Toolrooms, repair shops and small machine shops often need one hole opened to an exact size for which they own no reamer. They need a boring head with a Morse taper shank: a tool that turns in a milling machine spindle and carries one boring bar at a radius set by hand. The user changes the cut with the spindle stopped, using ordinary hex keys, and the setting must then stay put through the cut.

The spindles have Morse 3 sockets with an M12 drawbar. Some customers have other tapers, so the head should be saleable for those without being redesigned. Users already own 12 mm boring bars. The tool lives among coolant, chips and oily hands, and one person must hold it up with one hand while starting the drawbar.

We expect to sell 3,000 a year. We are a precision machining firm with milling, grinding, sawing, turning, broaching and honing. Regular suppliers provide castings, forgings, sintered parts, heat treatment, plating, springs, bearings and fasteners.

| Need | Target or limit |
|---|---|
| Spindle fit | Morse 3, DIN 228 form A; M12 thread at least 24 mm deep |
| Bar shanks | 12 mm, h6 |
| Bores covered | 15 to 90 mm, without a gap |
| Finest marked step | 0.025 mm on diameter, or finer |
| Cutting force, setting unmoved | 400 N, at a tip 50 mm beyond the head |
| Speed, at any setting | up to 800 rpm |
| Length beyond the gauge line, without bar | 95 mm at most |
| Swing, set to centre, without bar | 65 mm at most |
| Mass, without bar | 1.5 kg at most |
| Works cost | 75 euros at most |

**Design reasoning**

**What the cut asks for**

The worst torque is 400 N at the edge of a 90 mm bore: 400 × 0.045 = 18 N m. The taper has to carry that by friction. With 5 kN on the drawbar, a friction of 0.1 and a mean radius of 11 mm, a Morse 3 slips at about 0.1 × 5,000 × 0.011 / (0.025 + 0.1) = 44 N m, so it needs no tang or key.

The range is harder. Going from 15 to 90 mm means moving the tip 37.5 mm in radius. The mass and swing limits point to a head about 50 mm across. A 75 mm head of the same proportions would weigh over three times as much and break both limits. In a 50 mm body, a slide moved 37.5 mm would keep only about 6 mm of its guide engaged. So one bar position with a long stroke loses, and I use a short stroke with several positions.

**Three holes, one stroke**

I take 16 mm of travel, which leaves about 28 mm of guide engaged at the far end. Two holes run parallel to the spindle, one on centre and one 15.5 mm out. Because the spacing is less than the travel, their ranges overlap, and 3.5 mm of steel remains between the 12 mm holes. With a tip 7.5 mm off the bar's axis, the centre hole covers 15 to 47 mm and the outer one 46 to 78 mm. A third hole runs across the slide, through the other two; only one bar is used at a time. A bar there with its tip 34 mm from centre covers 68 to 100 mm.

**Guide and lock**

The slide must resist tilting. A tip 50 mm beyond a 25 mm high slide puts 400 × 0.075 = 30 N m on the guide. A 60 degree dovetail holds the slide down and sideways with two flanks and a flat top face. Across about 34 mm, from one flank to the opposite rim, the lift is about 900 N.

Play has to be taken up somehow. A loose gib strip is the usual answer, but it is another ground piece to make and fit, and the cost limit counts against it. Instead I slit the body beside one dovetail wall. The slit is 1 mm wide and 10.5 mm deep, and leaves the wall as a lip on a root 1.35 mm thick, which acts as a spring hinge. Over the 28 mm still engaged at full offset, the 900 N lift pulls on that root at 900 / (28 × 1.35) = 24 MPa. Bending from the lock adds much more, so the root is the part to watch.

Three M6 dog-point screws cross the slit. The outer two set the drag and stay set; the middle one locks. The sloping flanks draw the slide down onto the body as the lip closes.

**Moving it by hundredths**

A 1 mm pitch with 50 marks steps 0.04 mm on diameter, which is too coarse. With 100 marks on a 17 mm dial, the marks would stand only 0.53 mm apart. An M10 × 0.5 thread with 50 marks gives 0.02 mm on diameter and 1.07 mm between marks.

The screw could stay put in the body and drive a nut on the slide, but then it needs a thrust collar, a retaining plate and a way to set end play. I let the screw travel instead. Its thread runs directly in the rear of the body, and a 4 mm groove behind the dial carries the slide by a 3.98 mm tongue. The index line can then sit on the slide, always beside the dial. The helix is under 1 degree, so the cut cannot wind it back.

The tongue pushes from one side of the screw only, so a 17.97 mm collar behind the groove runs in an 18 mm channel and takes the tilt. The channel's floor stops the collar after 16 mm.

Inward, 13 mm past centre, the screw would leave its thread, and a spindle started there with the lock slack would throw the slide out. So a fourth M6 dog-point screw, through the body's solid dovetail wall, runs in a slot in the slide's foot and stops it 1 mm past centre, 12 mm before the thread lets go. That 1 mm lets the user come up to centre from below. The slot takes the lower part of the flank and leaves a strip 3.7 mm wide. The 900 N lift is 1,800 N square to the flank, and presses there with 1,800 / (28 × 3.7) = 17 MPa.

The price is that the dial's face lies 18 mm behind the body's front at full offset, while the screw's tail comes 14 mm out of the back, still under the overhanging slide.

**Stacking the height**

From the shank's seat upwards, the body needs an 11.5 mm threaded socket, 1.5 mm of web, and the 18 mm channel, whose axis lies 16 mm under the sliding face. That makes 38 mm. The slide adds 25 mm, the shank's flange 14 mm, and 5 mm of shank stands outside the gauge line: 82 mm in all.

The shank could be one piece with the body. I screw it on with a 1-1/2-18 UNEF thread, so another taper needs only another shank. It also lets the taper be ground between centres without a milled head on its end. Right-hand thread tightens under normal cutting. Reverse running would unscrew the head, so an M5 dog-point screw through the body's socket wall seats in a hole in the shank's nose. Against 18 N m it carries 18 / 0.019 = 950 N, about 100 MPa of shear on its 3.5 mm dog.

**Steel and processes**

All four made pieces are 42CrMo4, so the firm buys one grade. Castings or forgings would still need machining on nearly every face, so at 3,000 a year I start from bar.

- The shank is turned, hardened to about 42 HRC, then ground on taper and flange together. This asks for a centre at each end and wheel run-out beside the flange.
- The body is turned and milled from bar already tempered to 30 HRC. No later quench can then move its threads or lip. The dovetail stays open at both ends and relieved in its corners for the grinding wheel. The body is blackened.
- The slide is turned, milled, hardened, ground to suit its body, honed in its bar holes and satin chromed against coolant.
- The dial screw is turned, broached and engraved. Its head is nitrided for wear, with the fine thread stopped off, and the dial is satin chromed.

The eight set screws are bought: four M6 × 10 and one M5 × 8, all dog-point, and three M8 × 8 flat-point with a nylon locking patch. The slide is 28 mm wide at its nose, which leaves 8 mm beside each bar hole, just the length of an M8 × 8.

**Putting it together**

Grease the screw and lay its groove over the slide's tongue. Enter the dovetail from the dial side, because the channel is closed at the rear and the tongue runs in it. Push until the collar is in the channel, then wind the slide home. With a drop of medium threadlocker, turn the stop screw in until it touches the slot's floor, then half a turn back. Fit the gib screws and set an even drag, fit the bar screws, and screw the shank in hard until its flange seats. Drill its nose through the body's M5 hole with a 4 mm carbide drill, blow out the chips, and tighten the nose screw into the hole.

**Check against the brief**

- Spindle fit: met. 23.825 mm at the gauge line; M12 thread 28 mm deep, where 24 mm is asked.
- Bar shanks: met, three 12 H7 holes.
- Bores: met, 15 to 100 mm with the bar reaches given above. The cross bar lies 4 mm behind the slide's end, so a straight bar there suits through bores, not the bottom of blind ones. Above 78 mm those need a bar in the outer hole, with its tip up to 13.5 mm off its axis for 90 mm.
- Marked step: met, 0.02 mm on diameter against 0.025 mm.
- 400 N without moving: to be tested. I estimate that the lock holds about 690 N at 4 N m on the key, with the lip's root at about 560 MPa. This bar yields at about 650 MPa, which 4.6 N m would reach, and every locking loads the root again. Its strength under a harder pull and its fatigue have to be worked out before release; if either falls short, the root must be thicker.
- 800 rpm: to be tested. There is no counterweight. Roughly 0.3 kg at 16 mm offset pulls with 0.3 × 0.016 × 84² = 34 N, and a 100 mm long bar in the outer hole adds about 20 N. Together that is well below the 400 N cut, but a light machine may shake. If the test shows that, the head needs a counterweight.
- Length: met, 82 mm of the 95 allowed.
- Swing: met, about 52 mm of 65. The body is 50 mm, but the two outer gib screws reach 26 mm from the axis. At 12 mm long they would reach 27.7 mm.
- Mass: met, 1.2 kg of 1.5.
- Cost: not costed. One steel grade, the slit lip, the travelling screw and bought set screws serve it, but the sum for 3,000 a year has to be set against the 75 euros before release.
- Hex keys: met. 5 mm turns the dial, 3 mm the lock and 4 mm the bar screws.
- Chips: to be tested. The dovetail and the channel are open; if chips jam the slide, they need wipers.

Some weak spots remain. Backlash is perhaps 0.05 mm of radius, several marks, so each setting must be approached from the same side. Beyond 12 mm of offset the front gib screw has no slide behind it, and tightening it there bends the lip, so the drag must be set nearer centre. Each shank has to be drilled to suit its body, and so does one sold later for another taper. Bar screws without a bar to press on must be taken out before running. A forgotten one could fly out of a plain thread, so they have a nylon locking patch that holds them when idle; how many bar changes it outlasts has to be tested. The stop screw comes out when the slide has to come off for cleaning, and the head must not run until it is back.

design.py (build123d, millimetres) builds the pieces and their assembly, and ends with product, the parts list, where each made piece names the folder of its shop programs. Its other words: bodies: what moves as one, the first standing still; joints: a tree, each at 0 in the pose drawn; after: joints that move first; holds_by: the pair that keeps a setting, or hand, or load; stops: copies that meet at the end of a range; couples: gears, screws, belts and cables; order: each copy with the way it comes from, and how far; show: about six seconds of the product at work; stands: false if it is held, hung or bolted down; mounted: what a wall, door or bench holds; comes_out: pulls right out; spins: how it spins; part_of: the larger machine; yearly: how many are made in a year; spec: the ratings, loads, sizes and flows of such a product.

FILE: design.py
"""Offset boring head, 50 mm, on a Morse taper 3 shank."""
import math

from build123d import *


STEEL = "alloy steel 42CrMo4"  # bar as sold, hardened and tempered to 30 HRC
HEAD_D = 50
HEAD_R = HEAD_D / 2
CHAMFER = 1.5
EDGE = 0.5
RIM = 0.3  # on the rims that the moving slide lays bare
RELIEF_W, RELIEF_L, RELIEF_ANGLE = 2.5, 6, 18  # round-ended run-out for the wheel in each inside corner of the dovetails

# Shank: Morse taper 3, DIN 228 form A
GAUGE_D, GAUGE_Z, TAPER = 23.825, 81, 0.0502
SHANK_L = 86
TAIL_D, TAIL_L, TAIL_EDGE = 19, 7, 1
UNDERCUT_D, UNDERCUT_W = 23.5, 1.5  # run-out for the wheel
FLANGE_H = 14
DRAWBAR_D, DRAWBAR_PITCH, DRAWBAR_L = 12, 1.75, 28  # M12 drawbar thread
DRAWBAR_CORE, DRAWBAR_HOLE_L, DRAWBAR_MOUTH = 10.2, 34, 14
NOSE_D, NOSE_PITCH, NOSE_L = 38.1, 25.4 / 18, 11  # 1-1/2-18 UNEF
NOSE_RELIEF_D, NOSE_RELIEF_W, NOSE_LEAD = 36, 2.5, 1
NOSE_ALLOWANCE = 0.08  # cut under size: class 2A, and growth in the quench
CENTRE_D, CENTRE_MOUTH, CENTRE_L = 3.15, 6.7, 6  # DIN 332 A centre hole in the nose

# Body
BODY_H = 38
SOCKET_L, SOCKET_RELIEF_D = 11.5, 38.5  # takes the nose
WAY_W, WAY_DEPTH, WAY_ANGLE = 15.5, 9.5, 60  # dovetail, its width at the sliding face
WAY_MOUTH = 17  # between the blunted lips
CORNER_RELIEF = (12.2, -9)  # centre of the round end, from the middle of the sliding face; as round as the ball mill that reaches it
SLIT_X, SLIT_W, SLIT_DEPTH = 14.8, 1, 10.5  # the gib lip hinges between slit and relief
GIB_D, GIB_PITCH, GIB_DROP = 6, 1, 4.5
GIB_YS = (-10, 0, 10)  # drag, lock, drag
GIB_CORE, GIB_DIMPLE = 5, 2  # the point sits in a dimple in the lip
GIB_TAP_LEAD = 1.5  # of a bottoming tap: the thread is full right through the outer wall
GIB_L, DOG_D, DOG_L, GIB_KEY = 10, 4, 3, 3  # ISO 4028 M6 x 10 with the long dog point
GIB_TIGHT = 15  # degrees from touching the lip to locked
SET_SCREW_EDGE, SET_SCREW_SOCKET_L = 0.6, 3
FEED_DROP = 16  # the dial's axis under the sliding face
CHANNEL_D = 18  # H7: the screw's collar runs in it, and its floor ends the travel
FEED_MOUTH = 11  # countersink that leads the screw into its thread
DISH_D, DISH_ANGLE = 32, 15  # conical recess round the dial, in body and slide
TRAVEL = 16
BACK = 1  # past centre, to come up to it from below; there the stop screw, a fourth gib screw, holds the slide
BACK_X, BACK_Y, BACK_DROP = 9.3, -8, 6.8  # the end of its dog; it comes through the solid wall
BACK_SLOT_W, BACK_SLOT_PLAY = 4.5, 0.5  # its slot in the slide's foot, half a turn deeper than the dog
NOSE_SCREW_D, NOSE_SCREW_PITCH, NOSE_SCREW_L, NOSE_SCREW_KEY = 5, 0.8, 8, 2.5  # ISO 4028 M5 x 8, locks shank and body together
NOSE_DOG_D, NOSE_DOG_L = 3.5, 2.5
NOSE_SCREW_X, NOSE_SCREW_Z, NOSE_HOLE_D = 16.75, 6, 4  # its seat in the shank's nose, drilled through the body's M5 thread

# Slide
SLIDE_H, SLIDE_W = 25, 28
SCALLOP_R, SCALLOP_Z = 15, 17.5
FOOT_W, FOOT_H = 24, 8.5
WAY_PLAY = 0.02  # a side, ground to suit its body, before the gib is set
NECK_RELIEF = (8.6, 0.7)  # centre of the round end, from the middle of the sliding face
ARCH_D = 20  # room for the dial
TONGUE_W, TONGUE_H, SADDLE_D = 11, 3.5, 11  # the tongue under the foot straddles the screw in its groove
TONGUE_PLAY = 0.02  # between its ground faces and the groove's
SLOT_DEPTH, SLOT_FRONT, SLOT_REAR = 2, 3, 7  # across the foot, each side of the tongue: room for the wheel and the collar
BAR_D, BAR_EDGE = 12, 0.3  # H7, for 12 h6 boring bars
BAR_YS, CROSS_Z = (0, 15.5), 15
BAR_DEPTH, BAR_RELIEF_D, BAR_RELIEF_L = 20, 12.5, 2.5  # honed so deep, with a run-out for the stones below
CLAMP_D, CLAMP_PITCH, CLAMP_L, CLAMP_KEY = 8, 1.25, 8, 4  # ISO 4026 M8 x 8
CLAMP_YS = (-BAR_YS[1], *BAR_YS)  # for the cross, centre and outer hole
CLAMP_MOUTH, CLAMP_SINK = 9, 60  # countersinks, which run out in the scallop

# Dial screw: one division is 0.01 mm of radius
DIAL_D, DIAL_Y, DIAL_EDGE = 17, -23, 0.2
DIAL_T, SCREW_L = 6, 46
GROOVE_D, GROOVE_W = 10, 4
COLLAR_L, COLLAR_PLAY = 6, 0.03  # the screw's journal in the channel
FEED_D, FEED_PITCH, FEED_ALLOWANCE = 10, 0.5, 0.02  # M10 x 0.5, 4H/4g
FEED_RELIEF_D, FEED_RELIEF_W = 9.2, 1.5
KEY_AF, KEY_MOUTH = 5.1, 7  # for a 5 mm ISO 2936 key
KEY_L, KEY_PILOT_D, KEY_PILOT_L = 5, 5, 6.5
DIVISIONS, DIAL_SET = 50, 4
TICKS = ((1, 1.2), (5, 1.7), (10, 2.2))  # every so many divisions, length
TICK_DEPTH = 0.15

SEAT_Z = SHANK_L + FLANGE_H
SLIDE_Z = SEAT_Z + BODY_H
FEED_Z = BODY_H - FEED_DROP
GIB_Z = BODY_H - GIB_DROP
GIB_SEAT_X = SLIT_X - GIB_DIMPLE
GIB_TAP_X = SLIT_X + SLIT_W - GIB_TAP_LEAD
COLLAR_D = CHANNEL_D - COLLAR_PLAY
HEAD_L = DIAL_T + GROOVE_W + COLLAR_L
STOP_Y = DIAL_Y + HEAD_L + TRAVEL
TONGUE_Y, TONGUE_T = DIAL_Y + DIAL_T + GROOVE_W / 2, GROOVE_W - TONGUE_PLAY
SLOT_YS = (TONGUE_Y - GROOVE_W / 2 - SLOT_FRONT, TONGUE_Y + GROOVE_W / 2 + SLOT_REAR)
ARCH_Y = SLOT_YS[0] + SLOT_FRONT / 2
DISH_DEPTH = DISH_D / 2 * math.tan(math.radians(DISH_ANGLE))
TURNS = TRAVEL / FEED_PITCH
TURNS_BACK = BACK / FEED_PITCH  # past centre, to the stop screw
UP = (Align.CENTER, Align.CENTER, Align.MIN)
DOWN = (Align.CENTER, Align.CENTER, Align.MAX)


def taper_r(z):
    return (GAUGE_D + (z - GAUGE_Z) * TAPER) / 2


def way_x(depth):
    """Half the width of the body's dovetail, so far under the sliding face."""
    return WAY_W / 2 + depth / math.tan(math.radians(WAY_ANGLE))


def way_depth(x):
    return (x - WAY_W / 2) * math.tan(math.radians(WAY_ANGLE))


def front(y, z):
    """A plane that looks toward the dial side."""
    return Plane((0, y, z), x_dir=(1, 0, 0), z_dir=(0, -1, 0))


def left(x, z):
    """A plane that looks toward the set screws' side; its x is the product's y."""
    return Plane((-x, 0, z), x_dir=(0, 1, 0), z_dir=(-1, 0, 0))


def right(x, z):
    """A plane that looks toward the stop screw's side; its x is the product's y."""
    return Plane((x, 0, z), x_dir=(0, 1, 0), z_dir=(1, 0, 0))


def make_shank():
    neck_z, top = SHANK_L - UNDERCUT_W, SEAT_Z + NOSE_L
    with BuildPart() as shank:
        with BuildSketch(Plane.XZ):
            Polygon((0, 0), (TAIL_D / 2 - TAIL_EDGE, 0), (TAIL_D / 2, TAIL_EDGE), (TAIL_D / 2, TAIL_L), (taper_r(TAIL_L), TAIL_L),
                    (taper_r(neck_z), neck_z), (UNDERCUT_D / 2, neck_z), (UNDERCUT_D / 2, SHANK_L),
                    (HEAD_R - EDGE, SHANK_L), (HEAD_R, SHANK_L + EDGE), (HEAD_R, SEAT_Z - CHAMFER), (HEAD_R - CHAMFER, SEAT_Z),
                    (NOSE_RELIEF_D / 2, SEAT_Z), (NOSE_RELIEF_D / 2, SEAT_Z + NOSE_RELIEF_W), (NOSE_D / 2, SEAT_Z + NOSE_RELIEF_W),
                    (NOSE_D / 2, top - NOSE_LEAD), (NOSE_D / 2 - NOSE_LEAD, top), (0, top), align=None)
        revolve(axis=Axis.Z)
        with Locations(Plane.XY.reverse()):  # the mouth is a 60 degree centre
            CounterSinkHole(DRAWBAR_D / 2, DRAWBAR_MOUTH / 2, DRAWBAR_L, 60)
            Hole(DRAWBAR_CORE / 2, DRAWBAR_HOLE_L)
        with Locations((0, 0, top)):
            CounterSinkHole(CENTRE_D / 2, CENTRE_MOUTH / 2, CENTRE_L, 60)
        with Locations(left(NOSE_D / 2, SEAT_Z + NOSE_SCREW_Z)):  # seat of the nose screw
            Hole(NOSE_HOLE_D / 2, NOSE_D / 2 - NOSE_SCREW_X)
    return shank.part


def make_body():
    relief_z = SOCKET_L - NOSE_RELIEF_W
    with BuildPart() as body:
        with BuildSketch(Plane.XZ):
            Polygon((NOSE_D / 2 + EDGE, 0), (HEAD_R - CHAMFER, 0), (HEAD_R, CHAMFER), (HEAD_R, BODY_H - RIM), (HEAD_R - RIM, BODY_H),
                    (0, BODY_H), (0, SOCKET_L), (SOCKET_RELIEF_D / 2, SOCKET_L), (SOCKET_RELIEF_D / 2, relief_z),
                    (NOSE_D / 2, relief_z), (NOSE_D / 2, EDGE), align=None)
        revolve(axis=Axis.Z)
        with BuildSketch(front(0, BODY_H)):  # dovetail, and the slit that frees the gib lip
            Polygon((0, 0), (0, -WAY_DEPTH), (way_x(WAY_DEPTH), -WAY_DEPTH),
                    (WAY_MOUTH / 2, -way_depth(WAY_MOUTH / 2)), (WAY_MOUTH / 2, 0), align=None)
            with Locations(Location(CORNER_RELIEF, -RELIEF_ANGLE)), Locations((-RELIEF_L / 2, 0)):
                SlotCenterToCenter(RELIEF_L, RELIEF_W)
            mirror(about=Plane.YZ)
            with Locations((-SLIT_X, 0)):
                Rectangle(SLIT_W, SLIT_DEPTH, align=Align.MAX)
        extrude(amount=HEAD_R, both=True, mode=Mode.SUBTRACT)
        with Locations(front(-HEAD_R, FEED_Z)):  # dish and channel
            Cone(0, DISH_D / 2, DISH_DEPTH, align=DOWN, mode=Mode.SUBTRACT)
            Hole(CHANNEL_D / 2, HEAD_R + STOP_Y)
        with Locations(front(STOP_Y, FEED_Z)):  # feed thread
            CounterSinkHole(FEED_D / 2, FEED_MOUTH / 2, HEAD_R, 90)
        with Locations(left(HEAD_R, GIB_Z)), Locations(*[(y, 0) for y in GIB_YS]):
            CounterBoreHole(GIB_CORE / 2, GIB_D / 2, HEAD_R - GIB_TAP_X, HEAD_R - GIB_SEAT_X)
        with Locations(right(HEAD_R, BODY_H - BACK_DROP)), Locations((BACK_Y, 0)):  # stop screw
            CounterBoreHole(GIB_CORE / 2, GIB_D / 2, HEAD_R - (BACK_X + DOG_L - GIB_TAP_LEAD), HEAD_R - BACK_X)
        with Locations(left(HEAD_R, NOSE_SCREW_Z)):  # nose screw, through the socket's wall
            Hole(NOSE_SCREW_D / 2, HEAD_R - NOSE_SCREW_X)
    return body.part


def make_slide():
    with BuildPart() as slide:
        with Locations((0, 0, -FOOT_H)):
            Cylinder(HEAD_R, FOOT_H + SLIDE_H, align=UP)
        with BuildSketch(Plane.XZ):  # scallops
            with Locations((SLIDE_W / 2 + SCALLOP_R, SCALLOP_Z)):
                Circle(SCALLOP_R)
                Rectangle(2 * SCALLOP_R, SLIDE_H, align=(Align.CENTER, Align.MIN))
            mirror(about=Plane.YZ)
        extrude(amount=HEAD_R, both=True, mode=Mode.SUBTRACT)
        chamfer(slide.faces().sort_by(Axis.Z)[-1].edges(), CHAMFER)
        with BuildSketch(Plane.XZ):  # dovetail
            Polygon((way_x(0) - WAY_PLAY, 0), (FOOT_W / 2, -way_depth(FOOT_W / 2 + WAY_PLAY)),
                    (FOOT_W / 2, -FOOT_H), (HEAD_D, -FOOT_H), (HEAD_D, 0), align=None)
            mirror(about=Plane.YZ)
        extrude(amount=HEAD_R, both=True, mode=Mode.SUBTRACT)
        chamfer(slide.edges().filter_by(GeomType.CIRCLE).filter_by_position(Axis.Z, 0, 0), RIM)
        with BuildSketch(Plane.XZ):  # reliefs at its neck
            with Locations(Location(NECK_RELIEF, -RELIEF_ANGLE)), Locations((RELIEF_L / 2, 0)):
                SlotCenterToCenter(RELIEF_L, RELIEF_W)
            mirror(about=Plane.YZ)
        extrude(amount=HEAD_R, both=True, mode=Mode.SUBTRACT)
        with BuildSketch(Plane.XY.offset(-FOOT_H)):  # slots each side of the tongue
            with Locations((0, sum(SLOT_YS) / 2)):
                Rectangle(HEAD_D, SLOT_YS[1] - SLOT_YS[0])
            with Locations((0, TONGUE_Y)):
                Rectangle(HEAD_D, TONGUE_T, mode=Mode.SUBTRACT)
        extrude(amount=SLOT_DEPTH, mode=Mode.SUBTRACT)
        with BuildSketch(front(TONGUE_Y, -FOOT_H)):  # tongue
            Rectangle(TONGUE_W, TONGUE_H, align=(Align.CENTER, Align.MAX))
            with Locations((0, FOOT_H - FEED_DROP)):
                Circle(SADDLE_D / 2, mode=Mode.SUBTRACT)
        extrude(amount=TONGUE_T / 2, both=True)
        with Locations(front(-HEAD_R, -FEED_DROP)):  # dish and arch over the dial
            Cone(0, DISH_D / 2, DISH_DEPTH, align=DOWN, mode=Mode.SUBTRACT)
            Hole(ARCH_D / 2, HEAD_R + ARCH_Y)
        with BuildSketch(front(DISH_DEPTH - HEAD_R, -FEED_DROP) * Rot(DISH_ANGLE - 90, 0, 0)):  # index line, up the dish
            Rectangle(TICK_DEPTH * math.sqrt(2), TICK_DEPTH * math.sqrt(2), rotation=45)
        extrude(amount=DISH_D / 2, mode=Mode.SUBTRACT)
        with Locations(*[(0, y, SLIDE_H) for y in BAR_YS]):
            CounterSinkHole(BAR_D / 2, BAR_D / 2 + BAR_EDGE, BAR_DEPTH, 90)
            with Locations((0, 0, -BAR_DEPTH)):
                Cylinder(BAR_RELIEF_D / 2, BAR_RELIEF_L, align=DOWN, mode=Mode.SUBTRACT)
        with Locations(front(-HEAD_R, CROSS_Z)):
            CounterSinkHole(BAR_D / 2, BAR_D / 2 + EDGE, HEAD_D, 90)
        with Locations(left(HEAD_R, CROSS_Z)), Locations(*[(y, 0) for y in CLAMP_YS]):
            flare = (HEAD_R - SLIDE_W / 2) * math.tan(math.radians(CLAMP_SINK / 2))
            CounterSinkHole(CLAMP_D / 2, CLAMP_MOUTH / 2 + flare, HEAD_R, CLAMP_SINK)
        with BuildSketch(right(BACK_X - BACK_SLOT_PLAY, -BACK_DROP)):  # slot for the stop screw, open toward the dial side
            with Locations((BACK_Y + BACK + (DOG_D - BACK_SLOT_W - HEAD_D) / 2, 0)):
                SlotCenterToCenter(HEAD_D, BACK_SLOT_W)
        extrude(amount=HEAD_R, mode=Mode.SUBTRACT)
    return slide.part


def make_dial_screw():
    """The dial's face is at z = 0. The groove between dial and collar carries the slide along by its tongue."""
    with BuildPart() as screw:
        Cylinder(DIAL_D / 2, DIAL_T, align=DOWN)
        chamfer(screw.edges().sort_by(Axis.Z)[-1], DIAL_EDGE)
        Cylinder(GROOVE_D / 2, HEAD_L, align=DOWN)
        with Locations((0, 0, -HEAD_L)):
            Cylinder(COLLAR_D / 2, COLLAR_L, align=UP)
            chamfer(screw.edges().sort_by(Axis.Z)[0], EDGE)
            Cylinder(FEED_RELIEF_D / 2, FEED_RELIEF_W, align=DOWN)
        with Locations((0, 0, -SCREW_L)):
            Cylinder(FEED_D / 2, SCREW_L - HEAD_L - FEED_RELIEF_W, align=UP)
        chamfer(screw.edges().sort_by(Axis.Z)[0], EDGE)
        CounterSinkHole(KEY_PILOT_D / 2, KEY_MOUTH / 2, KEY_PILOT_L, 90)
        with BuildSketch():
            RegularPolygon(KEY_AF / 2, 6, major_radius=False)
        extrude(amount=-KEY_L, mode=Mode.SUBTRACT)
        for every, length in TICKS:
            with PolarLocations(DIAL_D / 2, DIVISIONS // every, start_angle=90):
                Box(2 * length, TICK_DEPTH * math.sqrt(2), TICK_DEPTH * math.sqrt(2), rotation=(45, 0, 0), mode=Mode.SUBTRACT)
    return screw.part


def make_set_screw(d, length, key, dog_l=0, dog_d=DOG_D):
    with BuildPart() as screw:
        Cylinder(d / 2, length - dog_l, align=DOWN)
        chamfer(screw.edges().filter_by(GeomType.CIRCLE), SET_SCREW_EDGE)
        if dog_l:
            Cylinder(dog_d / 2, length, align=DOWN)
        with BuildSketch():
            RegularPolygon(key / 2, 6, major_radius=False)
        extrude(amount=-SET_SCREW_SOCKET_L, mode=Mode.SUBTRACT)
    return screw.part


if __name__ == "__main__":
    gib_screw = make_set_screw(GIB_D, GIB_L, GIB_KEY, DOG_L)
    bar_screw = make_set_screw(CLAMP_D, CLAMP_L, CLAMP_KEY)
    assembly = Compound(children=[
        Location((0, 0, 0)) * make_shank(),  # Shank-1
        Location((0, 0, SEAT_Z)) * make_body(),  # Body-1
        Location((0, 0, SLIDE_Z)) * make_slide(),  # Slide-1
        Location((0, DIAL_Y, SEAT_Z + FEED_Z), (90, 0, -DIAL_SET * 360 / DIVISIONS)) * make_dial_screw(),  # Dial screw-1
        *[Location((-GIB_SEAT_X - GIB_L, y, SEAT_Z + GIB_Z), (0, -90, 0)) * gib_screw for y in GIB_YS],  # Gib screw
        Location((BACK_X + GIB_L, BACK_Y, SEAT_Z + BODY_H - BACK_DROP), (0, 90, 0)) * gib_screw,  # Gib screw-4
        *[Location((-SLIDE_W / 2, y, SLIDE_Z + CROSS_Z), (0, -90, 0)) * bar_screw for y in CLAMP_YS],  # Bar screw
        Location((-NOSE_SCREW_X - NOSE_SCREW_L, 0, SEAT_Z + NOSE_SCREW_Z), (0, -90, 0))
        * make_set_screw(NOSE_SCREW_D, NOSE_SCREW_L, NOSE_SCREW_KEY, NOSE_DOG_L, NOSE_DOG_D),  # Nose screw-1
    ])

product = {
    "name": "Offset boring head, 50 mm, MT3 shank",
    "yearly": 3000,
    "pieces": {
        "Shank": {"folder": "shank", "material": STEEL, "finish": "ground steel", "threads": [
            {"male": True, "d": NOSE_D, "pitch": NOSE_PITCH, "from": [0, 0, SEAT_Z + NOSE_RELIEF_W], "to": [0, 0, SEAT_Z + NOSE_L]},
            {"male": False, "d": DRAWBAR_D, "pitch": DRAWBAR_PITCH, "from": [0, 0, 0], "to": [0, 0, DRAWBAR_L]}]},
        "Body": {"folder": "body", "material": STEEL, "finish": "blackened steel", "threads": [
            {"male": False, "d": NOSE_D, "pitch": NOSE_PITCH, "from": [0, 0, 0], "to": [0, 0, SOCKET_L - NOSE_RELIEF_W]},
            {"male": False, "d": FEED_D, "pitch": FEED_PITCH, "from": [0, STOP_Y, FEED_Z], "to": [0, HEAD_R, FEED_Z]}]},
        "Slide": {"folder": "slide", "material": STEEL, "finish": "satin chrome"},
        "Dial screw": {"folder": "dial_screw", "material": STEEL, "finish": "satin chrome", "threads": [
            {"male": True, "d": FEED_D, "pitch": FEED_PITCH, "from": [0, 0, -HEAD_L - FEED_RELIEF_W], "to": [0, 0, -SCREW_L]}]},
        "Gib screw": {"bought": "dog-point set screw ISO 4028 M6 x 10, 45H", "material": "steel", "finish": "blackened steel", "grams": 1.3,
                      "threads": [{"male": True, "d": GIB_D, "pitch": GIB_PITCH, "from": [0, 0, 0], "to": [0, 0, DOG_L - GIB_L]}]},
        "Bar screw": {"bought": "flat-point set screw ISO 4026 M8 x 8, 45H, with nylon locking patch", "material": "steel", "finish": "blackened steel", "grams": 2,
                      "threads": [{"male": True, "d": CLAMP_D, "pitch": CLAMP_PITCH, "from": [0, 0, 0], "to": [0, 0, -CLAMP_L]}]},
        "Nose screw": {"bought": "dog-point set screw ISO 4028 M5 x 8, 45H", "material": "steel", "finish": "blackened steel", "grams": 0.8,
                       "threads": [{"male": True, "d": NOSE_SCREW_D, "pitch": NOSE_SCREW_PITCH, "from": [0, 0, 0], "to": [0, 0, NOSE_DOG_L - NOSE_SCREW_L]}]},
    },
    "bodies": {"head": ["Shank-1", "Body-1", "Gib screw-4", "Nose screw-1"], "slide": ["Slide-1"], "dial": ["Dial screw-1"],
               **{f"{kind.lower()} screw {n}": [f"{kind} screw-{n}"] for kind in ("Gib", "Bar") for n in (1, 2, 3)}},
    "joints": [
        # Past 0 the gib screws bend the lip onto the slide; the lip is drawn rigid
        *[{"name": name, "type": "screw", "on": "head", "moves": f"gib screw {n}", "at": [-HEAD_R, y, SEAT_Z + GIB_Z], "axis": [1, 0, 0],
           "pitch": GIB_PITCH, "range": [-360 * GIB_L / GIB_PITCH, GIB_TIGHT], "comes_out": True}
          for n, (name, y) in enumerate(zip(("front drag", "lock", "rear drag"), GIB_YS), 1)],
        # The working stroke is 0 to TRAVEL, and the gib lip holds it. Only with the stop screw out can the slide be wound off its thread
        {"name": "offset", "type": "slide", "on": "head", "moves": "slide", "at": [0, 0, SLIDE_Z], "axis": [0, 1, 0],
         "range": [-BACK, TRAVEL], "holds_by": ["Body-1", "Slide-1"]},
        # The screw runs in the body's thread and takes the slide along by the tongue: here a hinge on the slide and a couple
        {"name": "dial", "type": "hinge", "on": "slide", "moves": "dial", "at": [0, DIAL_Y, SEAT_Z + FEED_Z], "axis": [0, 1, 0],
         "range": [-360 * TURNS_BACK, 360 * TURNS], "after": {"lock": -180}},
        # Each bar screw ends on the user's bar, at most one turn in on a flat; the bar is left out
        *[{"name": f"clamp {n}", "type": "screw", "on": "slide", "moves": f"bar screw {n}", "at": [-SLIDE_W / 2, y, SLIDE_Z + CROSS_Z],
           "axis": [1, 0, 0], "pitch": CLAMP_PITCH, "range": [-360 * CLAMP_L / CLAMP_PITCH, 360], "comes_out": True} for n, y in enumerate(CLAMP_YS, 1)],
    ],
    "couples": [{"follows": "offset", "drive": "dial", "ratio": FEED_PITCH / 360, "between": ["Body-1", "Dial screw-1"]}],
    "stops": [{"joint": "offset", "at": TRAVEL, "between": ["Dial screw-1", "Body-1"]},
              {"joint": "offset", "at": -BACK, "between": ["Slide-1", "Gib screw-4"]}],
    "spins": {"axis": [0, 0, 1], "at": [0, 0, 0]},  # the machine's spindle turns it by the taper, clockwise seen from the tail
    "order": [
        {"put": ["Body-1"]},
        {"group": "slide", "steps": [{"put": ["Slide-1"]}, {"put": ["Dial screw-1"], "from": [0, 0, -1], "travel": 15}]},
        {"put": ["@slide"], "from": [0, -1, 0], "travel": 55},  # pushed in until the collar is in the channel, then wound home by the dial
        {"put": ["Gib screw-4"], "from": [1, 0, 0], "travel": 20},  # the stop screw: in to the slot's floor, then half a turn back
        {"put": ["Gib screw-1", "Gib screw-2", "Gib screw-3"], "from": [-1, 0, 0], "travel": 15},
        {"put": ["Bar screw-1", "Bar screw-2", "Bar screw-3"], "from": [-1, 0, 0], "travel": 20},
        {"put": ["Shank-1"], "from": [0, 0, -1], "travel": 15},  # screwed in until the flange seats; cutting tightens it
        {"put": ["Nose screw-1"], "from": [-1, 0, 0], "travel": 15},  # once the nose is drilled through the body's hole
    ],
    "show": [{"move": {"lock": -180}, "seconds": 0.6}, {"move": {"dial": 360 * TURNS}, "seconds": 2.8},
             {"move": {"lock": GIB_TIGHT}, "seconds": 0.6}, {"move": {"spin": 720}, "seconds": 2, "steady": True}],
    "stands": False, "mounted": ["Shank-1"], "part_of": "milling machine",
    "spec": {"size": [HEAD_D, HEAD_D, SLIDE_Z + SLIDE_H], "grams": 1200,
             "mates": [["Shank-1", "MT3 shank"], ["Shank-1", "M12"], ["Slide-1", "12 H7 boring bar holes"]],
             "work": [{"drive": "dial", "by": "hand", "out": "offset", "travel": TRAVEL, "newtons": 200}],
             "loads": [{"joint": "dial", "newton_metres": 5},  # the key against the stop
                       # a heavy cut, at the tip of a bar that stands 50 out
                       *[{"on": "Slide-1", "newtons": 400, "way": way, "at": [0, BAR_YS[1], SLIDE_Z + SLIDE_H + 50]}
                         for way in ([1, 0, 0], [0, -1, 0])]]},
}
